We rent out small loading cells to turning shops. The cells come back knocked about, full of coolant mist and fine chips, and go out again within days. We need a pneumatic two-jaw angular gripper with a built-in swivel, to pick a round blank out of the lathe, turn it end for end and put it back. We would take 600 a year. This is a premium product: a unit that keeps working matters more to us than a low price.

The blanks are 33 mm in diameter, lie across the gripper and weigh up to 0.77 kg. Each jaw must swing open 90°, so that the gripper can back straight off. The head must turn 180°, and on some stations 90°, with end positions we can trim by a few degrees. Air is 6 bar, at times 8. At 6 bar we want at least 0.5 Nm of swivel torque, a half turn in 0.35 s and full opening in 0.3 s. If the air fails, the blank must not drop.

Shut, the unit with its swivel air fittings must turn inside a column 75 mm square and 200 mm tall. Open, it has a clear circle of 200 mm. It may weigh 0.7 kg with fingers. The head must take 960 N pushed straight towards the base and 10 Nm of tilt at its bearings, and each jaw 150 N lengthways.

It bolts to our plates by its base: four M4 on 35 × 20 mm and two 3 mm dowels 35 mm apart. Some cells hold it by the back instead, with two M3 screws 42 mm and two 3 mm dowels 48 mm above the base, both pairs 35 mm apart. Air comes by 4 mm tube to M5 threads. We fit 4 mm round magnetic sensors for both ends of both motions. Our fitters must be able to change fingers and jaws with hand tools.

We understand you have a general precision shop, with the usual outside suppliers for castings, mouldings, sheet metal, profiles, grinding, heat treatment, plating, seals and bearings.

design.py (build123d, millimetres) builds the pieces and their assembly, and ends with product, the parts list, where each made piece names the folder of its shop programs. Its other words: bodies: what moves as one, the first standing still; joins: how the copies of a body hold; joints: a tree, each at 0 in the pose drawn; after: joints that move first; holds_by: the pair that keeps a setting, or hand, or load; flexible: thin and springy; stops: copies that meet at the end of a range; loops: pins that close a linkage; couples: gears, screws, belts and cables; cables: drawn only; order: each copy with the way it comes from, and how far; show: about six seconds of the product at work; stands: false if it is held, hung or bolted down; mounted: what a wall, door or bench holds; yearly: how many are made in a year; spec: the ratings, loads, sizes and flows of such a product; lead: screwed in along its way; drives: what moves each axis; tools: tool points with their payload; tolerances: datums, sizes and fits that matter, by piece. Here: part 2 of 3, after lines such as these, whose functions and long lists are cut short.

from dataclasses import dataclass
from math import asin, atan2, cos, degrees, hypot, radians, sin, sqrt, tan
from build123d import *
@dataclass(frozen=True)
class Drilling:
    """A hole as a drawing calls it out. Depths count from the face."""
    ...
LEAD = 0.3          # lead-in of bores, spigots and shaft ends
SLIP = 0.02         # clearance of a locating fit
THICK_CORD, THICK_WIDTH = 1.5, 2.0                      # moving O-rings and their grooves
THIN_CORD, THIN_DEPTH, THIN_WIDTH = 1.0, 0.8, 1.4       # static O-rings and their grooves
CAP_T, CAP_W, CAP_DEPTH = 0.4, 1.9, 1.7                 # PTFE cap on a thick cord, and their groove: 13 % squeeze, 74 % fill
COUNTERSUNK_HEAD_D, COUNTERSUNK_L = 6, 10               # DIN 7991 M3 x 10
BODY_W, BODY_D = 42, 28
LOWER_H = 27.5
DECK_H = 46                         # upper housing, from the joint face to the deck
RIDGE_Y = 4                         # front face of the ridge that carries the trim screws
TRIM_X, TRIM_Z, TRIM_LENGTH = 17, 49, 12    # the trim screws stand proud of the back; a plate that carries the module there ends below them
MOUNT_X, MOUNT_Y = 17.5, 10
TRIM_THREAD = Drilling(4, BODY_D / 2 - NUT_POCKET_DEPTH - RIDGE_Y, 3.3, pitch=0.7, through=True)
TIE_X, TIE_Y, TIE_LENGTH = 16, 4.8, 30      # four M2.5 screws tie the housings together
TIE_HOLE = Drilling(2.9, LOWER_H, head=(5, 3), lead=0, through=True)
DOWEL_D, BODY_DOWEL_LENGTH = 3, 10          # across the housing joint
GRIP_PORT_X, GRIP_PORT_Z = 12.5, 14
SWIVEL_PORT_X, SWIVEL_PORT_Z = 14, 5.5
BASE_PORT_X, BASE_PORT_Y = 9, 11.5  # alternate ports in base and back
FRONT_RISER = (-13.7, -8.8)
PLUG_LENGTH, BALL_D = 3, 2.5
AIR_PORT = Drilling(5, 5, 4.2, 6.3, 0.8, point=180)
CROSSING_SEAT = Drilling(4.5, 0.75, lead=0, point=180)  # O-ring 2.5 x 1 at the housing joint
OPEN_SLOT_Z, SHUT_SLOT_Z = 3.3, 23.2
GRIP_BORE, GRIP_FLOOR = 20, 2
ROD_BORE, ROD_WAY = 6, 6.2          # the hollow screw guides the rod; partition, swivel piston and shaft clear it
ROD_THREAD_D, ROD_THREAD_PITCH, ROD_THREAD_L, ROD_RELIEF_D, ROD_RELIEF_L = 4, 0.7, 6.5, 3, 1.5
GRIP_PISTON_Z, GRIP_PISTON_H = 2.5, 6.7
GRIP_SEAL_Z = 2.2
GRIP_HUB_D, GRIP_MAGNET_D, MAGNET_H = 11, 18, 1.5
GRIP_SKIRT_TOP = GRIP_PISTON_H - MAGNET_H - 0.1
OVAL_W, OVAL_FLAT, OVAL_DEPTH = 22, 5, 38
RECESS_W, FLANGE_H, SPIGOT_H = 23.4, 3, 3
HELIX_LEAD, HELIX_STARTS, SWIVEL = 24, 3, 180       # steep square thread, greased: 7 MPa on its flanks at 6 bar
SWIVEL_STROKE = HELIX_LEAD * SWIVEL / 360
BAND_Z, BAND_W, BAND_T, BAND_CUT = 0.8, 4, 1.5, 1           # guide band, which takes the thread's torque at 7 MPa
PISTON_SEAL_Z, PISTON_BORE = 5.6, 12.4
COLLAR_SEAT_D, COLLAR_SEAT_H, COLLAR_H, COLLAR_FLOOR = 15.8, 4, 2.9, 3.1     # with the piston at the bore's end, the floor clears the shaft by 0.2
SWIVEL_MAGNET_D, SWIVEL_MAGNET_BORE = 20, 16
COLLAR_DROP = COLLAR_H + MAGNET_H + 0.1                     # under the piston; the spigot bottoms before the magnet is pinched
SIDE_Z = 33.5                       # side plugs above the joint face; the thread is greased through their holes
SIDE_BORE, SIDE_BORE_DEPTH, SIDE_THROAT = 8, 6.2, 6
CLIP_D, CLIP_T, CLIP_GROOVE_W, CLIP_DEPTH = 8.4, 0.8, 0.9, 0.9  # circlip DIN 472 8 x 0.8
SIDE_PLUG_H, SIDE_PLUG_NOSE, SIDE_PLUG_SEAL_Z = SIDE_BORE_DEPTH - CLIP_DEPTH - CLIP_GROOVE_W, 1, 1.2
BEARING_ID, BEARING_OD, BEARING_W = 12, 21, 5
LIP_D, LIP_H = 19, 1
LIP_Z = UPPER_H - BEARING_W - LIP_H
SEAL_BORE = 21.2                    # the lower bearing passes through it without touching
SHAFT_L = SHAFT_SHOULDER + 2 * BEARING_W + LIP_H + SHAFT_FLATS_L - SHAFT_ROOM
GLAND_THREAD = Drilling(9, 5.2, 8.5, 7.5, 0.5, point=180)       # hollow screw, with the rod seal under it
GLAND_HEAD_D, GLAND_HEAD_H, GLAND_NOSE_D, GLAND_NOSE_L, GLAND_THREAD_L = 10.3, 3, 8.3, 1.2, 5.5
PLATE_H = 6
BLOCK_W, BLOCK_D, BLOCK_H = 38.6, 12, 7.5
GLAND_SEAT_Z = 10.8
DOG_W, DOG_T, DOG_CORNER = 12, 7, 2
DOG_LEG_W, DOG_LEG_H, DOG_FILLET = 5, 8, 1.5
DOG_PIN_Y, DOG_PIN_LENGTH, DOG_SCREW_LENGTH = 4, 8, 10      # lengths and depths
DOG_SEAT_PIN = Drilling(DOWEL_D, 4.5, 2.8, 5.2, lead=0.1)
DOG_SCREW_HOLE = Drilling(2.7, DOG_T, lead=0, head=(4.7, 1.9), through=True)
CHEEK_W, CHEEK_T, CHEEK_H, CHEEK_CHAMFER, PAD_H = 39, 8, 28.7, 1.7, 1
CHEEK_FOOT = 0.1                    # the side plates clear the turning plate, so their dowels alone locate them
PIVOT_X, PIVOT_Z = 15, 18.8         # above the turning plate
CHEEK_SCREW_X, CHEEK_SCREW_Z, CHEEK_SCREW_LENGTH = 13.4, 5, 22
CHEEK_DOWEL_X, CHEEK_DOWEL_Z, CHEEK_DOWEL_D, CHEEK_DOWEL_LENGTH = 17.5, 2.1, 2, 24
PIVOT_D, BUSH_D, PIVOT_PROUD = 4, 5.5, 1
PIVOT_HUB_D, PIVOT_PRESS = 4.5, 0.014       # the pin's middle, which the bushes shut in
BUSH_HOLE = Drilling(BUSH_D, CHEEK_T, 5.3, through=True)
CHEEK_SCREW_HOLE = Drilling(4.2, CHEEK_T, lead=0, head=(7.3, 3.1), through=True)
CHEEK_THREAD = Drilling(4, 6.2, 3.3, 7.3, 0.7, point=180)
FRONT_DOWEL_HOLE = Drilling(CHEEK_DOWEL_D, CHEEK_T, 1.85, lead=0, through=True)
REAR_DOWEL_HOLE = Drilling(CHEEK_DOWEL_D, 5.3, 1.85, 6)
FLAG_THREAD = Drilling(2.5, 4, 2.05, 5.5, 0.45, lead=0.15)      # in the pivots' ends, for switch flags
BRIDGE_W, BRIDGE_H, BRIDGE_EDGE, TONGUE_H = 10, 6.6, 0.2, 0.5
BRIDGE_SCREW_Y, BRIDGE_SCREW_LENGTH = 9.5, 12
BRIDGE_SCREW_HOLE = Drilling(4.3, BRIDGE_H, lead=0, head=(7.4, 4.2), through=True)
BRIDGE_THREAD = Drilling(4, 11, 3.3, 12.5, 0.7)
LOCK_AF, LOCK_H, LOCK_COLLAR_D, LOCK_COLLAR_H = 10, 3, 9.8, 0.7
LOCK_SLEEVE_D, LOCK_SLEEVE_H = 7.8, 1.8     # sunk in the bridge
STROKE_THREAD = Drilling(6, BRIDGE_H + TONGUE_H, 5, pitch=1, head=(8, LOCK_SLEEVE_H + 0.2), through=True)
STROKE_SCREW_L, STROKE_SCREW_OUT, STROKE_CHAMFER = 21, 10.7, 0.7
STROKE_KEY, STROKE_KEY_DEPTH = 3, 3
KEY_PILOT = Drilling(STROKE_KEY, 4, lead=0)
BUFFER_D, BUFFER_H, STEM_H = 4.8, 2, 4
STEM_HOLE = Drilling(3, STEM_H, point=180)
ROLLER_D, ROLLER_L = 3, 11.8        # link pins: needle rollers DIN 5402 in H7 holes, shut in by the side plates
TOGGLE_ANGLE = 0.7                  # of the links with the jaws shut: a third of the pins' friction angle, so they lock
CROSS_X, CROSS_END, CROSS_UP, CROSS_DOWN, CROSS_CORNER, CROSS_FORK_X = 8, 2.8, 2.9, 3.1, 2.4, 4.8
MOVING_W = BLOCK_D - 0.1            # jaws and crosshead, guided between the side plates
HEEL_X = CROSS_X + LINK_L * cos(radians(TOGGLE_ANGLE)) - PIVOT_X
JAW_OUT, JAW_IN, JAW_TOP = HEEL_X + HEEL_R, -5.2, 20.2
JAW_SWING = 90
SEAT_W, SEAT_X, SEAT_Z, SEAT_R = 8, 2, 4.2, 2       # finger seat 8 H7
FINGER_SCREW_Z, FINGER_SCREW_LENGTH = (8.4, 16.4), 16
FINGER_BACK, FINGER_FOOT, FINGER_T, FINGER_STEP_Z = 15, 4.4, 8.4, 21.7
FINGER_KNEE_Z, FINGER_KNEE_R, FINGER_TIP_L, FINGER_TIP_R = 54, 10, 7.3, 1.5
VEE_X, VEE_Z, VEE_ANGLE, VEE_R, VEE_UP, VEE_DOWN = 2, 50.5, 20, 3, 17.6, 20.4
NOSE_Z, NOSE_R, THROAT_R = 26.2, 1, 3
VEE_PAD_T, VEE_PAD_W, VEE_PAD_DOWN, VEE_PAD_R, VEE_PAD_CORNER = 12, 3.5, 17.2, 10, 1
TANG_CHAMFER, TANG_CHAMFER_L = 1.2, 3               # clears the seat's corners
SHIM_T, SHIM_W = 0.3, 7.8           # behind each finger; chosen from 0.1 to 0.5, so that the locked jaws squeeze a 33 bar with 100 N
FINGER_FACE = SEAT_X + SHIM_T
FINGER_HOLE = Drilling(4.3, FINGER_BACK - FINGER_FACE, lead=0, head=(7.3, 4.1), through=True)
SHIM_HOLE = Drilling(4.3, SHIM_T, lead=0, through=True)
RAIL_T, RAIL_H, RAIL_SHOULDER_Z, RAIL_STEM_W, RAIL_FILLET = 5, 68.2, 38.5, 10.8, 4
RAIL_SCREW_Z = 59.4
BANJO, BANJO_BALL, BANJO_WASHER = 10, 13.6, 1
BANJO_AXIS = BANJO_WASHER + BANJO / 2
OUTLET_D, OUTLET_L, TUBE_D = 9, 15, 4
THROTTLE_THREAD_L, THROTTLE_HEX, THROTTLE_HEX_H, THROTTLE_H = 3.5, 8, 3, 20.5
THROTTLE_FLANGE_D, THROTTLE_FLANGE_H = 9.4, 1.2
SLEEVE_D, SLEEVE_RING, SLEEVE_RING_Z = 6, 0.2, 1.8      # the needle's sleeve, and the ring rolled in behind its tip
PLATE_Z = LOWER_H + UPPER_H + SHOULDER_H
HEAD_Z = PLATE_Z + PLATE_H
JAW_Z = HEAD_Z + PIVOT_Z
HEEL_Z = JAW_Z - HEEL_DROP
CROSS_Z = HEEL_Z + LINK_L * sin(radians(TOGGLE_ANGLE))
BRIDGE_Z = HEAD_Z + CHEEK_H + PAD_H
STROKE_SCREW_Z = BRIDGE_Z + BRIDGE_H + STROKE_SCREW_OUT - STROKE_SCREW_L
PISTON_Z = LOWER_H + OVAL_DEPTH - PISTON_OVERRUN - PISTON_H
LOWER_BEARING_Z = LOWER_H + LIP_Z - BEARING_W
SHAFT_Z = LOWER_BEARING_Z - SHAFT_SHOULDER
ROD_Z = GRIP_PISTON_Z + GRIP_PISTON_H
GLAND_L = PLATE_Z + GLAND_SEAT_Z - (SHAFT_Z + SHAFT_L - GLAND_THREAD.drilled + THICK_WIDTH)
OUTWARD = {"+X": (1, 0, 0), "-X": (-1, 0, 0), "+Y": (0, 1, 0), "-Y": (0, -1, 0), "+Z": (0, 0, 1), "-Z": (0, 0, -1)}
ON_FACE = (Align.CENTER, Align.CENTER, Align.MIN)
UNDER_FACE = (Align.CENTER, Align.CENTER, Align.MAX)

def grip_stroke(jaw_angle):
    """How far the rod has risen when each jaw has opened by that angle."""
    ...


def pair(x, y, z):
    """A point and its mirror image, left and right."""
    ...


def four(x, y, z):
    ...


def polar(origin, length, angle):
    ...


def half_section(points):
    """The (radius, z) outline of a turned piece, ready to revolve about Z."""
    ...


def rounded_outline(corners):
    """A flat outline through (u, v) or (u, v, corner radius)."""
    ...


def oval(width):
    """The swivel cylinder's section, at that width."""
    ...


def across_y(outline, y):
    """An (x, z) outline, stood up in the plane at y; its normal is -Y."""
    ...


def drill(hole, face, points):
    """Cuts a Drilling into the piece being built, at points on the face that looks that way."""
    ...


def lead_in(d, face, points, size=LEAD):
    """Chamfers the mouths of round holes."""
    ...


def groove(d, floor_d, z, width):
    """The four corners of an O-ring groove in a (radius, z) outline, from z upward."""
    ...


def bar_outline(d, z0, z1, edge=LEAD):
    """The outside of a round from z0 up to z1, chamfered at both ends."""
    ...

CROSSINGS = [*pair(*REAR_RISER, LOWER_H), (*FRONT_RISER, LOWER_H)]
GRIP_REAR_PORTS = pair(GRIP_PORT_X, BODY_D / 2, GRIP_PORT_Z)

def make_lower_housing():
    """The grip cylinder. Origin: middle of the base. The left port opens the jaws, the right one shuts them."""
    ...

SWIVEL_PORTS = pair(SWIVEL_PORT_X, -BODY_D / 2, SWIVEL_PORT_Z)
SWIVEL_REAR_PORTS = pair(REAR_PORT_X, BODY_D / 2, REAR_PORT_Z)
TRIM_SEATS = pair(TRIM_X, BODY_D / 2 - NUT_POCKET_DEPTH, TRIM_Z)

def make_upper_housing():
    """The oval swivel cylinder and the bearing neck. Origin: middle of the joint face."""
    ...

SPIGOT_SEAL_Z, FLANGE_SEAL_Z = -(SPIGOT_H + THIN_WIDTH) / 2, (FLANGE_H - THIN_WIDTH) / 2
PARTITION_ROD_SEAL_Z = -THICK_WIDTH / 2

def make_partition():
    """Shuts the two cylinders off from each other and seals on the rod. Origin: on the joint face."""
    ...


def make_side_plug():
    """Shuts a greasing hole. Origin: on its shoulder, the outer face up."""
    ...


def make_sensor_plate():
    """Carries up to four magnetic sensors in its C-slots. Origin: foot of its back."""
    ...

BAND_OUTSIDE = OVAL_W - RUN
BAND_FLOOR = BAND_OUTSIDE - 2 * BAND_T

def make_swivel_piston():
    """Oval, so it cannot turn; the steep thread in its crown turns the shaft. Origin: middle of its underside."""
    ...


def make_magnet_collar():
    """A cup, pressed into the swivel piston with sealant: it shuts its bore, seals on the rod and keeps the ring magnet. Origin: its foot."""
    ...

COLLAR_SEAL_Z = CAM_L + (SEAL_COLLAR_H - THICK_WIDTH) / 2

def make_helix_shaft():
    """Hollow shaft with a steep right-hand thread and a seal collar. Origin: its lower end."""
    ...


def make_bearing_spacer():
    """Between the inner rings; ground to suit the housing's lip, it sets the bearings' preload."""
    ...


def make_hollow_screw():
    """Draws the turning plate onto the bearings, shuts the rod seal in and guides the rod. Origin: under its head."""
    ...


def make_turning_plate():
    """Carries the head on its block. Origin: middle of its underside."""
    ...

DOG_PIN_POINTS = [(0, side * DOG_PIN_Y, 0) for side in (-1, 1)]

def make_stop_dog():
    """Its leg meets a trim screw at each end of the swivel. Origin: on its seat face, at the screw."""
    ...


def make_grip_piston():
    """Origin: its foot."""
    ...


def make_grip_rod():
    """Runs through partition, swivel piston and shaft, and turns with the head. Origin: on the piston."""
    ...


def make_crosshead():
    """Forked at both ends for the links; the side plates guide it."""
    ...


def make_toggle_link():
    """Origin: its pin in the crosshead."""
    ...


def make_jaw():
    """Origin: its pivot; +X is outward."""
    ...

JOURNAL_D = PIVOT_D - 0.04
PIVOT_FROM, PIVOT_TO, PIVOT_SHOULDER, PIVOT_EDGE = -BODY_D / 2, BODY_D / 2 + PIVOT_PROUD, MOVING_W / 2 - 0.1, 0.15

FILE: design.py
PIVOT_JOURNAL = bar_outline(JOURNAL_D, PIVOT_FROM, PIVOT_TO, PIVOT_EDGE)
PIVOT_OUTLINE = [*PIVOT_JOURNAL[:2], (JOURNAL_D / 2, -PIVOT_SHOULDER), *bar_outline(PIVOT_HUB_D + PIVOT_PRESS, -PIVOT_SHOULDER, PIVOT_SHOULDER, PIVOT_EDGE),
                 (JOURNAL_D / 2, PIVOT_SHOULDER), *PIVOT_JOURNAL[2:]]


def make_pivot_pin():
    """Pressed into its jaw, it turns in the bushes. Origin: middle of the jaw."""
    with BuildPart() as pin:
        revolve(half_section([(0, PIVOT_FROM), *PIVOT_OUTLINE, (0, PIVOT_TO)]), Axis.Z)
        drill(FLAG_THREAD, "+Z", [(0, 0, PIVOT_TO)])
        drill(FLAG_THREAD, "-Z", [(0, 0, PIVOT_FROM)])
    return pin.part


# ================================================================ head
FRONT_PLATE_HOLES = [(BUSH_HOLE, pair(PIVOT_X, -CHEEK_T, PIVOT_Z)), (CHEEK_SCREW_HOLE, pair(CHEEK_SCREW_X, -CHEEK_T, CHEEK_SCREW_Z)),
                     (FRONT_DOWEL_HOLE, pair(CHEEK_DOWEL_X, -CHEEK_T, CHEEK_DOWEL_Z))]
REAR_PLATE_HOLES = [(BUSH_HOLE, pair(PIVOT_X, 0, PIVOT_Z)), (CHEEK_THREAD, pair(CHEEK_SCREW_X, 0, CHEEK_SCREW_Z)),
                    (REAR_DOWEL_HOLE, pair(CHEEK_DOWEL_X, 0, CHEEK_DOWEL_Z))]


def cheek_outline(pad_w=BRIDGE_W):
    """A side plate in (x, z), with the pad for the bridge."""
    half = [(CHEEK_W / 2, CHEEK_FOOT), (CHEEK_W / 2, CHEEK_H - CHEEK_CHAMFER), (CHEEK_W / 2 - CHEEK_CHAMFER, CHEEK_H), (pad_w / 2, CHEEK_H), (pad_w / 2, CHEEK_H + PAD_H)]
    return rounded_outline(half + [(-x, z) for x, z in half[::-1]])


def bridge_thread_at(side):
    return [(0, side * (BRIDGE_SCREW_Y - BLOCK_D / 2), CHEEK_H + PAD_H)]


def side_plate(side, holes):
    """Origin: on its inner face, level with the turning plate; it stands toward side * Y."""
    with BuildPart() as plate:
        extrude(across_y(cheek_outline(), 0), CHEEK_T, dir=(0, side, 0))
        for hole, points in holes:
            drill(hole, "-Y", points)
        lead_in(BUSH_D, "+Y", pair(PIVOT_X, max(side, 0) * CHEEK_T, PIVOT_Z), BUSH_HOLE.lead)
        drill(BRIDGE_THREAD, "+Z", bridge_thread_at(side))
    return plate.part


def make_front_plate():
    return side_plate(-1, FRONT_PLATE_HOLES)


def make_rear_plate():
    return side_plate(1, REAR_PLATE_HOLES)


BRIDGE_HOLES = [(BRIDGE_SCREW_HOLE, [(0, side * BRIDGE_SCREW_Y, BRIDGE_H) for side in (-1, 1)]), (STROKE_THREAD, [(0, 0, BRIDGE_H)])]


def make_bridge():
    """Ties the side plates together and carries the stroke screw. Origin: level with the pads."""
    with BuildPart() as bridge:
        Box(BRIDGE_W, BODY_D, BRIDGE_H, align=ON_FACE)
        chamfer(bridge.edges().group_by(Axis.Z)[-1], BRIDGE_EDGE)
        Box(BRIDGE_W, MOVING_W, TONGUE_H, align=UNDER_FACE)
        for hole, points in BRIDGE_HOLES:
            drill(hole, "+Z", points)
    return bridge.part


def make_stroke_screw():
    """M6; it sets how far the jaws open. Origin: its lower end."""
    with BuildPart() as screw:
        revolve(half_section([(0, 0), *bar_outline(STROKE_THREAD.d, 0, STROKE_SCREW_L, STROKE_CHAMFER), (0, STROKE_SCREW_L)]), Axis.Z)
        drill(STEM_HOLE, "-Z", [(0, 0, 0)])
        drill(KEY_PILOT, "+Z", [(0, 0, STROKE_SCREW_L)])
        with BuildSketch(Plane.XY.offset(STROKE_SCREW_L)):
            RegularPolygon(STROKE_KEY / 2 + SLIP, 6, major_radius=False)
        extrude(amount=-STROKE_KEY_DEPTH, mode=Mode.SUBTRACT)
    return screw.part


LOCK_TOP, LOCK_CORNER, LOCK_CHAMFER = LOCK_COLLAR_H + LOCK_H, 0.6 * LOCK_AF, 0.06 * LOCK_AF
LOCK_THREAD = Drilling(STROKE_THREAD.d, LOCK_SLEEVE_H + LOCK_TOP, STROKE_THREAD.pilot, pitch=STROKE_THREAD.pitch, through=True)
LOCK_UNDERSIDE = [*bar_outline(LOCK_SLEEVE_D, -LOCK_SLEEVE_H, 0)[:2], (LOCK_SLEEVE_D / 2, 0), (LOCK_COLLAR_D / 2, 0), (LOCK_COLLAR_D / 2, LOCK_COLLAR_H),
                  (LOCK_CORNER, LOCK_COLLAR_H + LOCK_CHAMFER)]
LOCK_CROWN = [(LOCK_CORNER, LOCK_TOP - LOCK_CHAMFER), (LOCK_COLLAR_D / 2, LOCK_TOP)]


def make_lock_nut():
    """Its collar bears on the bridge; its sleeve carries the thread on below that face. Origin: under the collar."""
    with BuildPart() as nut:
        revolve(half_section([(0, -LOCK_SLEEVE_H), *LOCK_UNDERSIDE, *LOCK_CROWN, (0, LOCK_TOP)]), Axis.Z)
        with BuildSketch():
            RegularPolygon(LOCK_AF / 2, 6, major_radius=False)
        extrude(amount=LOCK_TOP, both=True, mode=Mode.INTERSECT)
        drill(LOCK_THREAD, "+Z", [(0, 0, LOCK_TOP)])
    return nut.part


STEM_D = STEM_HOLE.d - 0.1


def make_buffer():
    """Hard polyurethane, 55 Shore D; it cushions the crosshead, and bears on shoulder and stem. Origin: on its shoulder."""
    with BuildPart() as buffer:
        Cylinder(BUFFER_D / 2, BUFFER_H, align=UNDER_FACE)
        Cylinder(STEM_D / 2, STEM_H, align=ON_FACE)
        chamfer(buffer.edges().group_by(Axis.Z)[-1], LEAD)
    return buffer.part


VEE = (VEE_X, VEE_Z)
FINGER_TIP = polar(VEE, VEE_UP, 90 + VEE_ANGLE)
TANG_T = SEAT_W - SLIP
FINGER_HOLES = [(FINGER_BACK, 0, z) for z in FINGER_SCREW_Z]


def finger_outline():
    """In (x, z), about the jaw's pivot."""
    nose = polar(VEE, VEE_DOWN, -90 - VEE_ANGLE)
    return rounded_outline([(FINGER_FACE, FINGER_FOOT), (FINGER_BACK, FINGER_FOOT), (FINGER_BACK, FINGER_KNEE_Z, FINGER_KNEE_R),
                            (*polar(FINGER_TIP, FINGER_TIP_L, VEE_ANGLE), FINGER_TIP_R), FINGER_TIP, (*VEE, VEE_R), nose,
                            (nose[0], NOSE_Z, NOSE_R), (FINGER_FACE, NOSE_Z, THROAT_R)])


def vee_pad_outline():
    """The wide band along the V."""
    foot = polar(VEE, VEE_PAD_DOWN, -90 - VEE_ANGLE)
    return rounded_outline([foot, (*polar(foot, VEE_PAD_W, -VEE_ANGLE), VEE_PAD_CORNER), (VEE_X + VEE_PAD_W / cos(radians(VEE_ANGLE)), VEE_Z, VEE_PAD_R),
                            (*polar(FINGER_TIP, VEE_PAD_W, VEE_ANGLE), VEE_PAD_CORNER), FINGER_TIP, (*VEE, VEE_R)])


def make_finger():
    """Its 140 deg V holds round stock of 33 with the toggle locked, and up to 36 by air alone. Origin: the jaw's pivot."""
    with BuildPart() as finger:
        extrude(across_y(finger_outline(), 0), FINGER_T / 2, both=True)
        extrude(across_y(vee_pad_outline(), 0), VEE_PAD_T / 2, both=True)
        for face, side in (("-Y", -1), ("+Y", 1)):
            with Locations((0, side * (TANG_T + FINGER_T) / 2, FINGER_STEP_Z)):
                Box(3 * FINGER_BACK, FINGER_T, FINGER_STEP_Z, align=UNDER_FACE, mode=Mode.SUBTRACT)
            end = (SEAT_X + TANG_CHAMFER_L, side * TANG_T / 2, FINGER_FOOT)
            with BuildSketch(Plane.YZ.offset(end[0])):
                with Locations(end[1:]):
                    RegularPolygon(TANG_CHAMFER, 4)
            extrude(amount=-2 * TANG_CHAMFER_L, mode=Mode.SUBTRACT)
            with Locations(Plane(end, z_dir=OUTWARD[face])):
                Cone(0, TANG_CHAMFER, TANG_CHAMFER, align=UNDER_FACE, mode=Mode.SUBTRACT)
        drill(FINGER_HOLE, "+X", FINGER_HOLES)
    return finger.part


def make_finger_shim():
    """Foil between jaw and finger; its thickness sets the squeeze. Origin: the jaw's pivot."""
    half = SHIM_W / 2
    outline = rounded_outline([(-half, FINGER_FOOT, SEAT_R), (half, FINGER_FOOT, SEAT_R), (half, JAW_TOP), (-half, JAW_TOP)])
    with BuildPart() as shim:
        extrude(Plane.YZ.offset(SEAT_X) * outline, SHIM_T, dir=(1, 0, 0))
        drill(SHIM_HOLE, "+X", [(FINGER_FACE, 0, z) for z in FINGER_SCREW_Z])
    return shim.part


# ================================================================ bought parts
def hex_socket(af, z, depth):
    with BuildSketch(Plane.XY.offset(z), mode=Mode.PRIVATE) as socket:
        RegularPolygon(af / 2, 6, major_radius=False)
    extrude(Plane.XY.offset(z) * socket.sketch_local, -depth, mode=Mode.SUBTRACT)


def headed_screw(d, length, head_d, head_h):
    """Shank and cheese head, ready to revolve. Origin: under the head."""
    return half_section([(0, -length), *bar_outline(d, -length, 0, 0.12 * d)[:2], (d / 2, 0), (head_d / 2, 0),
                         *bar_outline(head_d, 0, head_h, 0.1 * head_h)[2:], (0, head_h)])


def make_cap_screw(d, length):
    """ISO 4762."""
    head_d, key = {2.5: (4.5, 2), 4: (7, 3)}[d]
    with BuildPart() as screw:
        revolve(headed_screw(d, length, head_d, d), Axis.Z)
        hex_socket(key, d, 0.55 * d)
    return screw.part


def make_torx_screw():
    """Low head M4 with a T20 socket."""
    with BuildPart() as screw:
        revolve(headed_screw(4, CHEEK_SCREW_LENGTH, 7, 2.8), Axis.Z)
        with BuildSketch(Plane.XY.offset(2.8)):
            Circle(1.95)
            with PolarLocations(2.2, 6):
                Circle(0.8, mode=Mode.SUBTRACT)
        extrude(amount=-1.6, mode=Mode.SUBTRACT)
    return screw.part


def make_slotted_screw():
    """ISO 1207 M2.5."""
    with BuildPart() as screw:
        revolve(headed_screw(2.5, DOG_SCREW_LENGTH, 4.5, 1.8), Axis.Z)
        with Locations((0, 0, 1.8)):
            Box(0.7, 5, 0.8, align=UNDER_FACE, mode=Mode.SUBTRACT)
    return screw.part


def make_countersunk_screw():
    """DIN 7991 M3. Origin: top of the head."""
    r = COUNTERSUNK_HEAD_D / 2
    with BuildPart() as screw:
        revolve(half_section([(0, -COUNTERSUNK_L), *bar_outline(3, -COUNTERSUNK_L, 0)[:2], (1.5, 1.4 - r), (r, -0.1), (r, 0), (0, 0)]), Axis.Z)
        hex_socket(2, 0, 1.2)
    return screw.part


def make_set_screw(d, length):
    """ISO 4026. Origin: its top."""
    with BuildPart() as screw:
        revolve(half_section([(0, -length), *bar_outline(d, -length, 0, 0.12 * d)[:2], (d / 2, 0), (0, 0)]), Axis.Z)
        hex_socket(d / 2, 0, 0.39 * min(length, 6))
    return screw.part


def make_nut(d, af, height):
    with BuildPart() as nut:
        with BuildSketch():
            RegularPolygon(af / 2, 6, major_radius=False)
        extrude(amount=height)
        corner, drop = 0.6 * af, 0.06 * af
        revolve(half_section([(d / 2, 0), (af / 2 - 0.05, 0), (corner, drop), (corner, height - drop), (af / 2 - 0.05, height), (d / 2, height)]), Axis.Z, mode=Mode.INTERSECT)
    return nut.part


def make_pin(d, length):
    """A dowel or a needle roller."""
    with BuildPart() as pin:
        Cylinder(d / 2, length, align=ON_FACE)
        chamfer(pin.edges().filter_by(GeomType.CIRCLE), 0.1 * d)
    return pin.part


def make_ring(bore, outside, height):
    """A bearing's ring, a bush or a ring magnet."""
    with BuildPart() as ring:
        Cylinder(outside / 2, height, align=ON_FACE)
        Hole(bore / 2)
    return ring.part


def make_ball():
    with BuildPart() as ball:
        Sphere(BALL_D / 2)
    return ball.part


def make_o_ring(bore, cord):
    with BuildPart() as ring:
        Torus((bore + cord) / 2, cord / 2)
    return ring.part


def make_oval_ring(width, cord):
    """An O-ring as it lies in an oval groove; width is over the middle of the cord."""
    path = oval(width).wire()
    with BuildPart() as ring:
        with BuildSketch(Plane(path @ 0, z_dir=path % 0)):
            Circle(cord / 2)
        sweep(path=path)
    return ring.part


def make_cap_seal(bore):
    """A PTFE cap, and the O-ring that presses it outward on a wall of that outline."""
    path = bore.wire()
    start = path @ 0
    inward = (path % 0).cross(Vector(0, 0, 1))
    with BuildPart() as seal:
        with BuildSketch(Plane(start, x_dir=inward if inward.dot(start) < 0 else -inward, z_dir=path % 0)):
            Rectangle(1.5 * CAP_T, CAP_W, align=(Align.MIN, Align.CENTER))
            with Locations((CAP_T + THICK_CORD / 2, 0)):
                Circle(THICK_CORD / 2)
        sweep(path=path)
    return seal.part


def make_guide_band():
    """A length of tape, laid round the piston with its ends apart."""
    with BuildPart() as band:
        extrude(oval(BAND_OUTSIDE) - oval(BAND_FLOOR), BAND_W - 0.1)
        with Locations(((OVAL_W + OVAL_FLAT) / 2, 0, 0)):
            Box(4 * BAND_T, BAND_CUT, BAND_W, align=ON_FACE, mode=Mode.SUBTRACT)
    return band.part


def make_circlip():
    """DIN 472 for an 8 bore, its lugs toward -Y."""
    with BuildPart() as clip:
        with BuildSketch():
            Circle(CLIP_D / 2)
            with Locations((0, -0.25)):
                Circle(3.3, mode=Mode.SUBTRACT)
            with Locations((-1.4, -2.6), (1.4, -2.6)):
                Circle(1)
                Circle(0.5, mode=Mode.SUBTRACT)
            Rectangle(0.9, CLIP_D, align=(Align.CENTER, Align.MAX), mode=Mode.SUBTRACT)
        extrude(amount=CLIP_T)
    return clip.part


def make_throttle_banjo():
    """The swivelling elbow with its sealing washer. Origin: on the port's face; the outlet points along +X."""
    with BuildPart() as banjo:
        with Locations((0, 0, BANJO_AXIS)):
            Box(BANJO, BANJO, BANJO)
            Sphere(BANJO_BALL / 2, mode=Mode.INTERSECT)
        Cylinder(4, BANJO_WASHER, align=ON_FACE)
        with Locations(Plane((0, 0, BANJO_AXIS), z_dir=(1, 0, 0))):
            Cylinder(OUTLET_D / 2, OUTLET_L, align=ON_FACE)
            Cylinder(1.25, OUTLET_L, align=ON_FACE, mode=Mode.SUBTRACT)
            with Locations((0, 0, OUTLET_L)):
                Cylinder(TUBE_D / 2, 9.5, align=UNDER_FACE, mode=Mode.SUBTRACT)
                Cylinder(3, 3, align=UNDER_FACE, mode=Mode.SUBTRACT)
            with Locations((0, 0, OUTLET_L - 2)):
                Cylinder(3.4, 1, align=UNDER_FACE, mode=Mode.SUBTRACT)
        Hole(AIR_PORT.d / 2)
        with Locations((0, 0, BANJO_AXIS)):
            Cylinder(3.6, 4, mode=Mode.SUBTRACT)
    return banjo.part


def make_throttle_bolt():
    """The hollow bolt with the needle in its sleeve."""
    seat = BANJO_WASHER + BANJO
    hex_z, hex_top = seat + THROTTLE_FLANGE_H, seat + THROTTLE_FLANGE_H + THROTTLE_HEX_H
    with BuildPart() as bolt:
        with BuildSketch(Plane.XY.offset(hex_z)):
            RegularPolygon(THROTTLE_HEX / 2, 6, major_radius=False)
        extrude(amount=THROTTLE_HEX_H)
        revolve(half_section([(0, hex_z), (THROTTLE_FLANGE_D / 2, hex_z), (THROTTLE_FLANGE_D / 2, hex_top - 0.5), (THROTTLE_HEX / 2 - 0.1, hex_top), (0, hex_top)]),
                Axis.Z, mode=Mode.INTERSECT)
        revolve(half_section([(0, -THROTTLE_THREAD_L), *bar_outline(AIR_PORT.d, -THROTTLE_THREAD_L, 0, 0.5)[:2], (AIR_PORT.d / 2, seat),
                              (THROTTLE_FLANGE_D / 2, seat), (THROTTLE_FLANGE_D / 2, hex_z), (SLEEVE_D / 2, hex_z),
                              *groove(SLEEVE_D, SLEEVE_D - 2 * SLEEVE_RING, THROTTLE_H - SLEEVE_RING_Z, 2 * SLEEVE_RING), *bar_outline(SLEEVE_D, 0, THROTTLE_H, 0.5)[2:],
                              (1.7, THROTTLE_H), (1.7, THROTTLE_H - 2.5), (0, THROTTLE_H - 2.5)]), Axis.Z)
        with Locations((0, 0, THROTTLE_H - 2.5)):
            Box(3, 0.6, 0.8, align=UNDER_FACE, mode=Mode.SUBTRACT)
        with Locations((0, 0, -THROTTLE_THREAD_L)):
            Cylinder(1.25, THROTTLE_THREAD_L + BANJO_AXIS + 1.5, align=ON_FACE, mode=Mode.SUBTRACT)
        with Locations((0, 0, BANJO_AXIS)):
            Cylinder(1, BANJO, rotation=(0, 90, 0), mode=Mode.SUBTRACT)
    return bolt.part


def make_throttle_collar():
    """The push-in fitting's release ring. Origin: on the outlet's end."""
    with BuildPart() as collar:
        revolve(half_section([(TUBE_D / 2, -3), (3.4, -3), (3.4, -2), (3, -2), (3, 0.6), *bar_outline(9.4, 0.6, 2), (TUBE_D / 2 + 0.5, 2), (TUBE_D / 2, 1.5)]), Axis.Z)
    return collar.part


def on(face, point, x_dir=None):
    """The place of a part whose +Z looks out of that face."""
    return Plane(point, x_dir=x_dir, z_dir=OUTWARD[face]).location


def upper(points):
    """Points of the upper housing, as heights above the base."""
    return [(x, y, z + LOWER_H) for x, y, z in points]


if __name__ == "__main__":
    sides = [Location(), Rot(0, 0, 180)]    # right, left
    bearings = [Pos(0, 0, LOWER_BEARING_Z), Pos(0, 0, LOWER_BEARING_Z + BEARING_W + LIP_H)]
    side_holes = [side * on("+X", (BODY_W / 2, 0, LOWER_H + SIDE_Z), (0, 1, 0)) for side in sides]
    throttles = [on("-Y", p, (1 if p[0] > 0 else -1, 0, 0)) for p in upper(SWIVEL_PORTS)]
    air_plugs = [*[on("-Z", p) for p in pair(GRIP_PORT_X, 0, 0) + pair(BASE_PORT_X, BASE_PORT_Y, 0)],
                 *[on("+Y", p) for p in GRIP_REAR_PORTS + upper(SWIVEL_REAR_PORTS)]]
    dog = Pos(-BODY_D / 2, 0, PLATE_Z + PLATE_H / 2)
    jaws = [side * Pos(PIVOT_X, 0, JAW_Z) for side in sides]
    pivots = pair(PIVOT_X, 0, JAW_Z)[::-1]

    rod_seal = make_o_ring(5.5, THICK_CORD)
    countersunk_screw, roller = make_countersunk_screw(), make_pin(ROLLER_D, ROLLER_L)
    side_plug, plug_seal, circlip = make_side_plug(), make_o_ring(6, THIN_CORD), make_circlip()
    air_plug, crossing_seal = make_set_screw(3, PLUG_LENGTH), make_o_ring(2.5, THIN_CORD)
    body_dowel, dog_pin, cheek_dowel = make_pin(DOWEL_D, BODY_DOWEL_LENGTH), make_pin(DOWEL_D, DOG_PIN_LENGTH), make_pin(CHEEK_DOWEL_D, CHEEK_DOWEL_LENGTH)
    tie_screw, bridge_screw, finger_screw = make_cap_screw(2.5, TIE_LENGTH), make_cap_screw(4, BRIDGE_SCREW_LENGTH), make_cap_screw(4, FINGER_SCREW_LENGTH)
    trim_screw, trim_nut, cheek_screw = make_set_screw(4, TRIM_LENGTH), make_nut(4, 7, 3.2), make_torx_screw()
    inner_ring, outer_ring = make_ring(BEARING_ID, 14.9, BEARING_W), make_ring(15.4, BEARING_OD, BEARING_W)
    banjo, throttle_bolt, release_ring = make_throttle_banjo(), make_throttle_bolt(), make_throttle_collar()
    bush, pivot_pin = make_ring(PIVOT_D, BUSH_D, CHEEK_T), make_pivot_pin()
    link, jaw, finger, shim = make_toggle_link(), make_jaw(), make_finger(), make_finger_shim()

    assembly = Compound(children=[
        Location() * make_lower_housing(),  # Lower housing-1
        Pos(0, 0, LOWER_H) * make_upper_housing(),  # Upper housing-1
        *[Pos(p) * body_dowel for p in pair(MOUNT_X, 0, LOWER_H - BODY_DOWEL_LENGTH / 2)],  # Body dowel
        *[on("-Z", p) * tie_screw for p in four(TIE_X, TIE_Y, TIE_HOLE.head[1])],  # Tie screw
        *[Pos(p) * Pos(0, 0, -CROSSING_SEAT.depth / 2) * crossing_seal for p in CROSSINGS],  # Crossing seal
        *[place * air_plug for place in air_plugs],  # Air plug
        Pos(*FRONT_RISER, LOWER_H + DECK_H - BALL_D / 2) * make_ball(),  # Sealing ball-1
        Pos(0, 0, LOWER_H) * make_partition(),  # Partition-1
        Pos(0, 0, LOWER_H + SPIGOT_SEAL_Z + THIN_WIDTH / 2) * make_o_ring(19, THIN_CORD),  # Spigot seal-1
        Pos(0, 0, LOWER_H + FLANGE_SEAL_Z + THIN_WIDTH / 2) * make_oval_ring(RECESS_W - THIN_DEPTH, THIN_CORD),  # Flange seal-1
        Pos(0, 0, LOWER_H + PARTITION_ROD_SEAL_Z + THICK_WIDTH / 2) * rod_seal,  # Rod seal-1
        *[place * Pos(0, 0, -SIDE_BORE_DEPTH) * side_plug for place in side_holes],  # Side plug
        *[place * Pos(0, 0, SIDE_PLUG_SEAL_Z + THIN_WIDTH / 2 - SIDE_BORE_DEPTH) * plug_seal for place in side_holes],  # Plug seal
        *[place * Pos(0, 0, -CLIP_DEPTH - CLIP_GROOVE_W) * circlip for place in side_holes],  # Circlip
        *[on("+Y", p) * trim_screw for p in pair(TRIM_X, DOG_LEG_W / 2 + TRIM_LENGTH, LOWER_H + TRIM_Z)],  # Trim screw
        *[on("+Y", p, (1, 0, 0)) * trim_nut for p in upper(TRIM_SEATS)],  # Trim nut
        Pos(0, -BODY_D / 2, 0) * make_sensor_plate(),  # Sensor plate-1
        *[on("-Y", p) * countersunk_screw for p in pair(MOUNT_X, -BODY_D / 2 - RAIL_T, RAIL_SCREW_Z)],  # Countersunk screw
        *[place * banjo for place in throttles],  # Throttle elbow
        *[place * throttle_bolt for place in throttles],  # Throttle bolt
        *[place * on("+X", (OUTLET_L, 0, BANJO_AXIS)) * release_ring for place in throttles],  # Release ring
        *[place * outer_ring for place in bearings],  # Bearing outer ring
        *[place * inner_ring for place in bearings],  # Bearing inner ring

        Pos(0, 0, PISTON_Z) * make_swivel_piston(),  # Swivel piston-1
        Pos(0, 0, PISTON_Z + PISTON_SEAL_Z + THICK_WIDTH / 2) * make_cap_seal(oval(OVAL_W)),  # Oval piston seal-1
        Pos(0, 0, PISTON_Z + BAND_Z) * make_guide_band(),  # Guide band-1
        Pos(0, 0, PISTON_Z - COLLAR_DROP + COLLAR_FLOOR / 2) * rod_seal,  # Rod seal-2
        Pos(0, 0, PISTON_Z - COLLAR_DROP + COLLAR_H) * make_ring(SWIVEL_MAGNET_BORE, SWIVEL_MAGNET_D, MAGNET_H),  # Swivel magnet-1
        Pos(0, 0, PISTON_Z - COLLAR_DROP) * make_magnet_collar(),  # Magnet collar-1

        Pos(0, 0, SHAFT_Z) * make_helix_shaft(),  # Helix shaft-1
        Pos(0, 0, SHAFT_Z + COLLAR_SEAL_Z + THICK_WIDTH / 2) * make_cap_seal(Circle(SEAL_BORE / 2)),  # Shaft seal-1
        Pos(0, 0, LOWER_H + LIP_Z) * make_bearing_spacer(),  # Bearing spacer-1
        Pos(0, 0, SHAFT_Z + SHAFT_L - GLAND_THREAD.drilled + THICK_WIDTH / 2) * rod_seal,  # Rod seal-3
        Pos(0, 0, PLATE_Z) * make_turning_plate(),  # Turning plate-1
        Pos(0, 0, PLATE_Z + GLAND_SEAT_Z) * make_hollow_screw(),  # Hollow screw-1
        dog * make_stop_dog(),  # Stop dog-1
        *[dog * on("-X", (DOG_SEAT_PIN.depth, y, 0)) * dog_pin for _, y, _ in DOG_PIN_POINTS],  # Dog pin
        dog * on("-X", (DOG_SCREW_HOLE.head[1] - DOG_T, 0, 0), (0, 0, 1)) * make_slotted_screw(),  # Dog screw-1
        Pos(0, -BLOCK_D / 2, HEAD_Z) * make_front_plate(),  # Front plate-1
        Pos(0, BLOCK_D / 2, HEAD_Z) * make_rear_plate(),  # Rear plate-1
        *[on("+Y", p) * bush for y in (-BODY_D / 2, BLOCK_D / 2) for p in pair(PIVOT_X, y, JAW_Z)],  # Pivot bush
        *[on("+Y", p) * cheek_dowel for p in pair(CHEEK_DOWEL_X, 0.2 - BODY_D / 2, HEAD_Z + CHEEK_DOWEL_Z)],  # Plate dowel
        *[on("-Y", p) * cheek_screw for p in pair(CHEEK_SCREW_X, CHEEK_SCREW_HOLE.head[1] - BODY_D / 2, HEAD_Z + CHEEK_SCREW_Z)],  # Plate screw

        Pos(0, 0, BRIDGE_Z) * make_bridge(),  # Bridge-1
        *[Pos(0, side * BRIDGE_SCREW_Y, BRIDGE_Z + BRIDGE_H - BRIDGE_SCREW_HOLE.head[1]) * bridge_screw for side in (-1, 1)],  # Bridge screw
        Pos(0, 0, STROKE_SCREW_Z) * make_stroke_screw(),  # Stroke screw-1
        Pos(0, 0, STROKE_SCREW_Z) * make_buffer(),  # Buffer-1
        Pos(0, 0, BRIDGE_Z + BRIDGE_H) * Rot(0, 0, 30) * make_lock_nut(),  # Lock nut-1

        Pos(0, 0, GRIP_PISTON_Z) * make_grip_piston(),  # Grip piston-1
        Pos(0, 0, GRIP_PISTON_Z + GRIP_SEAL_Z + THICK_WIDTH / 2) * make_cap_seal(Circle(GRIP_BORE / 2)),  # Grip piston seal-1
        Pos(0, 0, GRIP_PISTON_Z + GRIP_SKIRT_TOP) * make_ring(GRIP_HUB_D, GRIP_MAGNET_D, MAGNET_H),  # Grip magnet-1
        Pos(0, 0, ROD_Z) * make_grip_rod(),  # Grip rod-1
        Pos(0, 0, CROSS_Z) * make_crosshead(),  # Crosshead-1
        Pos(0, 0, CROSS_Z + CROSS_UP) * countersunk_screw,  # Countersunk screw-3
        *[side * on("+Y", (x, -ROLLER_L / 2, z)) * roller for x, z in ((CROSS_X, CROSS_Z), (PIVOT_X + HEEL_X, HEEL_Z)) for side in sides],  # Link pin
        *[side * Pos(CROSS_X, 0, CROSS_Z) * Rot(0, TOGGLE_ANGLE, 0) * link for side in sides],  # Toggle link
        *[place * jaw for place in jaws],  # Jaw
        *[on("-Y", p) * pivot_pin for p in pivots],  # Pivot pin
        *[place * shim for place in jaws],  # Finger shim
        *[place * finger for place in jaws],  # Finger
        *[place * on("+X", (FINGER_BACK - FINGER_HOLE.head[1], 0, z)) * finger_screw for place in jaws for z in FINGER_SCREW_Z],  # Finger screw
    ])


def copies(piece, *numbers):
    return [f"{piece}-{n}" for n in numbers]


def put(names, way, travel):
    return {"put": [names] if isinstance(names, str) else names, "from": OUTWARD[way], "travel": travel}


def thread(male, d, pitch, z0, z1):
    return [{"male": male, "d": d, "pitch": pitch, "from": [0, 0, z0], "to": [0, 0, z1]}]


GRIP_STROKE = grip_stroke(JAW_SWING)
BUFFER_GAP = STROKE_SCREW_Z - BUFFER_H - CROSS_Z - CROSS_UP
SCREW_WIDE = (GRIP_STROKE - BUFFER_GAP) * 360 / STROKE_THREAD.pitch          # stroke screw, set for 180 deg of opening
SCREW_NARROW = (grip_stroke(0.5) - BUFFER_GAP) * 360 / STROKE_THREAD.pitch   # and for 1 deg
HARD_COAT, BLACK_COAT, NBR = "#3b3834 hard anodised aluminium", "#45413f anodised aluminium", {"material": "rubber NBR", "finish": "black rubber"}
THROTTLE_MOUTH = (SWIVEL_PORT_X + OUTLET_L, -BODY_D / 2 - BANJO_AXIS, LOWER_H + SWIVEL_PORT_Z)
AIR_WAYS = list(zip(    # from each port to its side of a piston: open, shut, swivel out, swivel home
    [*pair(GRIP_PORT_X, 1 - BODY_D / 2, GRIP_PORT_Z), *pair(*THROTTLE_MOUTH)],
    [(1 - GRIP_BORE / 2, 0, GRIP_FLOOR + 1), (ROD_BORE, 0, SHUT_SLOT_Z), (-OVAL_W / 2, 0, LOWER_H + OVAL_DEPTH - 0.5), (OVAL_W / 2, 0, LOWER_H + SWIVEL_PORT_Z)]))
BEARING = "angular contact ball bearing 71801 AC 2RZ, 12x21x5, 25 deg, sealed both sides, greased for life"
THROTTLE = "elbow one-way flow control valve M5 for 4 mm tube, 10 bar"

product = {
    "name": "Pneumatic grip-and-swivel module with two angular jaws",
    "yearly": 600,
    "pieces": {
        "Lower housing": {"folder": "lower_housing", "material": "aluminium 6061-T6", "finish": HARD_COAT},
        "Upper housing": {"folder": "upper_housing", "material": "aluminium 6061-T6", "finish": HARD_COAT,
                          "threads": [{"male": False, "d": TRIM_THREAD.d, "pitch": TRIM_THREAD.pitch, "from": p, "to": (p[0], RIDGE_Y, p[2])} for p in TRIM_SEATS]},
        "Sensor plate": {"folder": "sensor_plate", "material": "aluminium 6063-T6", "finish": BLACK_COAT},
        "Partition": {"folder": "partition", "material": "aluminium 6061-T6", "finish": HARD_COAT},
        "Side plug": {"folder": "side_plug", "material": "stainless steel 303", "finish": "stainless steel"},
        "Swivel piston": {"folder": "swivel_piston", "material": "phosphor bronze", "finish": "bronze"},
        "Magnet collar": {"folder": "magnet_collar", "material": "brass C360", "finish": "brass"},
        "Helix shaft": {"folder": "helix_shaft", "material": "alloy steel 42CrMo4", "finish": "steel",
                        "threads": thread(False, GLAND_THREAD.d, GLAND_THREAD.pitch, SHAFT_L, SHAFT_L - GLAND_THREAD.depth)},
        "Bearing spacer": {"folder": "bearing_spacer", "material": "alloy steel 42CrMo4", "finish": "steel"},
        "Hollow screw": {"folder": "hollow_screw", "material": "phosphor bronze", "finish": "bronze",
                         "threads": thread(True, GLAND_THREAD.d, GLAND_THREAD.pitch, GLAND_NOSE_L - GLAND_L, GLAND_NOSE_L + GLAND_THREAD_L - GLAND_L)},
        "Turning plate": {"folder": "turning_plate", "material": "aluminium 7075-T6", "finish": HARD_COAT},
        "Stop dog": {"folder": "stop_dog", "material": "case-hardening steel 16MnCr5", "finish": "blackened steel"},
        "Front plate": {"folder": "front_plate", "material": "aluminium 7075-T6", "finish": BLACK_COAT},
        "Rear plate": {"folder": "rear_plate", "material": "aluminium 7075-T6", "finish": BLACK_COAT},
        "Bridge": {"folder": "bridge", "material": "steel C45", "finish": "chrome",
                   "threads": thread(False, STROKE_THREAD.d, STROKE_THREAD.pitch, BRIDGE_H - STROKE_THREAD.head[1], -TONGUE_H)},
        "Stroke screw": {"folder": "stroke_screw", "material": "stainless steel 303", "finish": "stainless steel",
                         "threads": thread(True, STROKE_THREAD.d, STROKE_THREAD.pitch, 0, STROKE_SCREW_L)},
        "Lock nut": {"folder": "lock_nut", "material": "free-cutting steel 11SMnPb30", "finish": "zinc steel",
                     "threads": thread(False, LOCK_THREAD.d, LOCK_THREAD.pitch, LOCK_TOP, -LOCK_SLEEVE_H)},
        "Buffer": {"folder": "buffer", "material": "TPU", "finish": "red plastic"},
        "Grip piston": {"folder": "grip_piston", "material": "brass C360", "finish": "brass",
                        "threads": thread(False, ROD_THREAD_D, ROD_THREAD_PITCH, GRIP_PISTON_H, 0)},
        "Grip rod": {"folder": "grip_rod", "material": "stainless steel 303", "finish": "stainless steel",
                     "threads": thread(True, ROD_THREAD_D, ROD_THREAD_PITCH, -ROD_THREAD_L, -ROD_RELIEF_L)},
        "Crosshead": {"folder": "crosshead", "material": "alloy steel 42CrMo4", "finish": "steel"},
        "Toggle link": {"folder": "toggle_link", "material": "bearing steel 100Cr6", "finish": "steel"},
        "Jaw": {"folder": "jaw", "material": "alloy steel 42CrMo4", "finish": "chrome"},
        "Pivot pin": {"folder": "pivot_pin", "material": "alloy steel 42CrMo4", "finish": "steel"},
        "Finger": {"folder": "finger", "material": "aluminium 7075-T6", "finish": "#ecedf4 polished aluminium"},
        "Finger shim": {"folder": "finger_shim", "material": "stainless spring steel 301", "finish": "stainless steel"},

        # Back to back, the pair's load centres lie 13.7 apart: 10 Nm asks 730 N of each. Rings only, without balls, cage and seals
        "Bearing inner ring": {"bought": BEARING, "material": "bearing steel 100Cr6", "finish": "steel", "grams": 2.4},
        "Bearing outer ring": {"bought": BEARING, "material": "bearing steel 100Cr6", "finish": "steel", "grams": 3.6},
        "Pivot bush": {"bought": "wrapped plain bush 4x5.5x8, bronze with PTFE", "material": "phosphor bronze", "finish": "zinc steel", "grams": 0.7},
        "Link pin": {"bought": "needle roller DIN 5402 3x11.8, hardened and ground", "material": "bearing steel 100Cr6", "finish": "steel", "grams": 0.65},
        "Body dowel": {"bought": "ISO2338 3x10"},
        "Dog pin": {"bought": "hardened dowel pin ISO 8734 3x8", "material": "bearing steel 100Cr6", "finish": "steel", "grams": 0.44},
        "Plate dowel": {"bought": "centre-grooved pin ISO 8742 2x24", "material": "stainless steel 303", "finish": "stainless steel", "grams": 0.6},
        "Tie screw": {"bought": "ISO4762 M2.5x30"},
        "Bridge screw": {"bought": "ISO4762 M4x12", "finish": "zinc steel"},
        "Finger screw": {"bought": "ISO4762 M4x16", "finish": "zinc steel"},
        "Plate screw": {"bought": "low-head Torx screw M4x22", "material": "bolt steel 23MnB4", "finish": "zinc steel", "grams": 2.7,
                        "threads": thread(True, 4, 0.7, 0, -CHEEK_SCREW_LENGTH)},
        "Countersunk screw": {"bought": "countersunk socket screw DIN 7991 M3x10", "material": "bolt steel 23MnB4", "finish": "zinc steel", "grams": 0.6,
                              "threads": thread(True, 3, 0.5, -1.7, -COUNTERSUNK_L)},
        "Dog screw": {"bought": "slotted cheese-head screw ISO 1207 M2.5x10", "material": "bolt steel 23MnB4", "finish": "zinc steel", "grams": 0.5,
                      "threads": thread(True, 2.5, 0.45, 0, -DOG_SCREW_LENGTH)},
        "Trim screw": {"bought": "ISO4026 M4x12"},
        "Trim nut": {"bought": "ISO4032 M4"},
        "Air plug": {"bought": "ISO4026 M3x3"},
        "Sealing ball": {"bought": "BALL 2.5"},
        "Circlip": {"bought": "internal circlip DIN 472 8x0.8", "material": "stainless spring steel 301", "finish": "stainless steel", "grams": 0.14, "flexible": True},
        "Swivel magnet": {"bought": "ring magnet NdFeB 20x16x1.5", "finish": "nickel", "grams": 1.3},
        "Grip magnet": {"bought": "ring magnet NdFeB 18x11x1.5", "finish": "nickel", "grams": 2},
        "Rod seal": {"bought": "ORING 5.5x1.5", **NBR},
        "Spigot seal": {"bought": "ORING 19x1", **NBR},
        "Plug seal": {"bought": "ORING 6x1", **NBR},
        "Crossing seal": {"bought": "ORING 2.5x1", **NBR},
        # The three large moving seals run on a PTFE cap, or their drag would take half the swivel's torque. Cap and ring are one piece
        "Shaft seal": {"bought": "PTFE cap seal 0.4 thick on an NBR O-ring 17.5x1.5, for a 21.2 bore", "grams": 0.24, **NBR},
        "Grip piston seal": {"bought": "PTFE cap seal 0.4 thick on an NBR O-ring 16x1.5, for a 20 bore", "grams": 0.22, **NBR},
        "Oval piston seal": {"bought": "PTFE cap seal 0.4 thick on an NBR O-ring 21x1.5, laid in an oval groove", "grams": 0.29, **NBR},
        "Guide band": {"bought": "guide tape 4x1.5, bronze-filled PTFE, 73 long", "material": "PTFE", "finish": "#7a5a36 plastic", "grams": 1.3, "flexible": True},
        "Flange seal": {"bought": "O-ring 24x1 NBR 70, laid in an oval groove", "grams": 0.08, **NBR},
        "Throttle elbow": {"bought": THROTTLE, "material": "brass C360", "finish": "chrome", "grams": 9},
        "Throttle bolt": {"bought": THROTTLE, "material": "brass C360", "finish": "chrome", "grams": 4.5,
                          "threads": thread(True, AIR_PORT.d, AIR_PORT.pitch, 0, -THROTTLE_THREAD_L)},
        "Release ring": {"bought": THROTTLE, "material": "acetal (POM)", "finish": "#d4d6e0 plastic", "grams": 0.2},
    },
    "bodies": {
        "frame": ["Lower housing-1"],
        "swivel piston": ["Swivel piston-1", "Oval piston seal-1", "Guide band-1", "Rod seal-2", "Swivel magnet-1", "Magnet collar-1"],
        "head": ["Helix shaft-1", "Shaft seal-1", "Rod seal-3", "Bearing spacer-1", *copies("Bearing inner ring", 1, 2), "Turning plate-1", "Hollow screw-1",
                 "Stop dog-1", *copies("Dog pin", 1, 2), "Dog screw-1", "Front plate-1", "Rear plate-1", *copies("Pivot bush", 1, 2, 3, 4),
                 *copies("Plate dowel", 1, 2), *copies("Plate screw", 1, 2), "Bridge-1", *copies("Bridge screw", 1, 2)],
        "lock nut": ["Lock nut-1"],
        "stroke screw": ["Stroke screw-1", "Buffer-1"],
        "rod": ["Grip rod-1", "Grip piston-1", "Grip piston seal-1", "Grip magnet-1", "Crosshead-1", "Countersunk screw-3", *copies("Link pin", 1, 2)],
        "right link": ["Toggle link-1"],
        "left link": ["Toggle link-2"],
        "right jaw": ["Jaw-1", "Pivot pin-1", "Link pin-3", "Finger shim-1", "Finger-1", *copies("Finger screw", 1, 2)],
        "left jaw": ["Jaw-2", "Pivot pin-2", "Link pin-4", "Finger shim-2", "Finger-2", *copies("Finger screw", 3, 4)],
    },
    "joins": [
        ["Sealing ball-1", "Upper housing-1", "press"],
        # Dowels (m6 in H7, captive in blind holes), the grooved pins' ridges and the wrapped bushes' oversize are drawn at nominal size
        *[[c, "Upper housing-1", "press"] for c in copies("Body dowel", 1, 2) + copies("Bearing outer ring", 1, 2)],
        *[[c, "Helix shaft-1", "press"] for c in copies("Bearing inner ring", 1, 2)],
        ["Magnet collar-1", "Swivel piston-1", "press"],
        *[[c, "Turning plate-1", "press"] for c in copies("Dog pin", 1, 2) + copies("Plate dowel", 1, 2)],
        *[[c, "Front plate-1", "press"] for c in copies("Pivot bush", 1, 2)],
        *[[c, "Rear plate-1", "press"] for c in copies("Pivot bush", 3, 4)],
        *[[f"Pivot pin-{n}", f"Jaw-{n}", "press"] for n in (1, 2)],
        ["Grip magnet-1", "Grip piston-1", "glue"],
        ["Buffer-1", "Stroke screw-1", "glue"],
        ["Grip rod-1", "Grip piston-1", "glue"],
        ["Countersunk screw-3", "Grip rod-1", "glue"],
        ["Hollow screw-1", "Helix shaft-1", "glue"],
        ["Dog screw-1", "Turning plate-1", "glue"],
        *[[c, "Lower housing-1", "glue"] for c in copies("Air plug", 1, 2, 3, 4, 5, 6)],
        *[[c, "Upper housing-1", "glue"] for c in copies("Air plug", 7, 8)],
    ],
    "joints": [
        {"name": "swivel", "type": "hinge", "on": "frame", "moves": "head", "at": [0, 0, LOWER_H + LIP_Z], "axis": [0, 0, 1], "range": [0, SWIVEL]},
        {"name": "swivel piston", "type": "slide", "on": "frame", "moves": "swivel piston", "at": [0, 0, PISTON_Z], "axis": [0, 0, -1], "range": [0, SWIVEL_STROKE]},
        {"name": "grip", "type": "slide", "on": "head", "moves": "rod", "at": [0, 0, HEAD_Z], "axis": [0, 0, 1], "range": [0, GRIP_STROKE],
         "after": {"opening stop": SCREW_WIDE, "lock nut": -SCREW_WIDE}},
        {"name": "right jaw", "type": "hinge", "on": "head", "moves": "right jaw", "at": [PIVOT_X, 0, JAW_Z], "axis": [0, 1, 0], "range": [0, JAW_SWING]},
        {"name": "left jaw", "type": "hinge", "on": "head", "moves": "left jaw", "at": [-PIVOT_X, 0, JAW_Z], "axis": [0, -1, 0], "range": [0, JAW_SWING]},
        {"name": "right link", "type": "hinge", "on": "rod", "moves": "right link", "at": [CROSS_X, 0, CROSS_Z], "axis": [0, 1, 0]},
        {"name": "left link", "type": "hinge", "on": "rod", "moves": "left link", "at": [-CROSS_X, 0, CROSS_Z], "axis": [0, -1, 0]},
        {"name": "opening stop", "type": "screw", "on": "head", "moves": "stroke screw", "at": [0, 0, BRIDGE_Z], "axis": [0, 0, 1], "pitch": STROKE_THREAD.pitch,
         "range": [SCREW_NARROW, SCREW_WIDE], "after": {"lock nut": -SCREW_NARROW}, "holds_by": ["Lock nut-1", "Bridge-1"]},
        {"name": "lock nut", "type": "screw", "on": "stroke screw", "moves": "lock nut", "at": [0, 0, BRIDGE_Z + BRIDGE_H], "axis": [0, 0, 1], "pitch": STROKE_THREAD.pitch,
         "range": [-SCREW_WIDE, -SCREW_NARROW], "after": {"opening stop": SCREW_WIDE}, "holds_by": ["Lock nut-1", "Bridge-1"]},
    ],
    "loops": [
        {"between": ["right link", "right jaw"], "at": [PIVOT_X + HEEL_X, 0, HEEL_Z], "axis": [0, 1, 0]},
        {"between": ["left link", "left jaw"], "at": [-PIVOT_X - HEEL_X, 0, HEEL_Z], "axis": [0, 1, 0]},
    ],
    "couples": [{"follows": "swivel", "drive": "swivel piston", "ratio": 360 / HELIX_LEAD, "between": ["Helix shaft-1", "Swivel piston-1"], "starts": HELIX_STARTS}],
    # The trim screws set each end of the swivel by 3 deg either way, and a second dog in the front seat halves it. They stand set for 180 deg
    "stops": [
        {"joint": "swivel", "at": 0, "between": ["Stop dog-1", "Trim screw-1"]},
        {"joint": "swivel", "at": SWIVEL, "between": ["Stop dog-1", "Trim screw-2"]},
        {"joint": "grip", "at": 0, "between": ["Crosshead-1", "Hollow screw-1"]},
        {"joint": "grip", "at": GRIP_STROKE, "between": ["Countersunk screw-3", "Buffer-1"]},
    ],
    # At 6 bar, less a tenth for the seals; peaks at 8 bar. Thread, bores, seals and toggle are filled with lithium grease NLGI 2 with PTFE.
    # Swivel: 462 mm2; the thread makes 0.95 Nm; its flanks (mu 0.1) take 0.18, the band 0.05, seals and bearings 0.16, and 0.56 is left.
    # Grip: 286 mm2; the toggle makes 3.3 Nm a jaw at 1 deg of its swing, and 0.56 Nm at 30 deg.
    "drives": [
        {"joint": "swivel piston", "by": ["Upper housing-1", "Swivel piston-1"], "rated": 250, "peak": 335, "speed": 41},
        {"joint": "grip", "by": ["Lower housing-1", "Grip piston-1"], "rated": 155, "peak": 210, "speed": 60},
    ],
    "tools": [{"on": "Finger-1", "at": [0, 0, JAW_Z + VEE_Z], "payload_kg": 0.772}],
    # Supply: air at 3 to 8 bar from two 5/2 valves in the machine, by 4 mm tube to the throttles (swivel) and the lower M5 ports (grip),
    # or by the plugged M3 ports in base and back. There is no rail, board or cable: 24 V sensors for the C-slots are accessories.
    "cables": [],
    "order": [
        {"group": "collar", "steps": [{"put": ["Magnet collar-1"]}, put("Rod seal-2", "-Z", 8), put("Swivel magnet-1", "+Z", 8)]},
        {"group": "piston", "steps": [{"put": ["Swivel piston-1"]}, put("Oval piston seal-1", "-Z", 12), put("Guide band-1", "-Z", 8)]},
        {"group": "shaft", "steps": [{"put": ["Helix shaft-1"]}, put("Shaft seal-1", "+Z", 25),
                                     {**put("@piston", "-Z", 24), "lead": HELIX_LEAD, "at": [0, 0, PISTON_Z]}]},
        {"group": "partition", "steps": [{"put": ["Partition-1"]}, put("Rod seal-1", "+Z", 8), put("Spigot seal-1", "-Z", 6), put("Flange seal-1", "+Z", 6)]},
        {"group": "rod", "steps": [{"put": ["Grip piston-1"]}, put("Grip piston seal-1", "-Z", 8), put("Grip magnet-1", "+Z", 6), put("Grip rod-1", "+Z", 12)]},
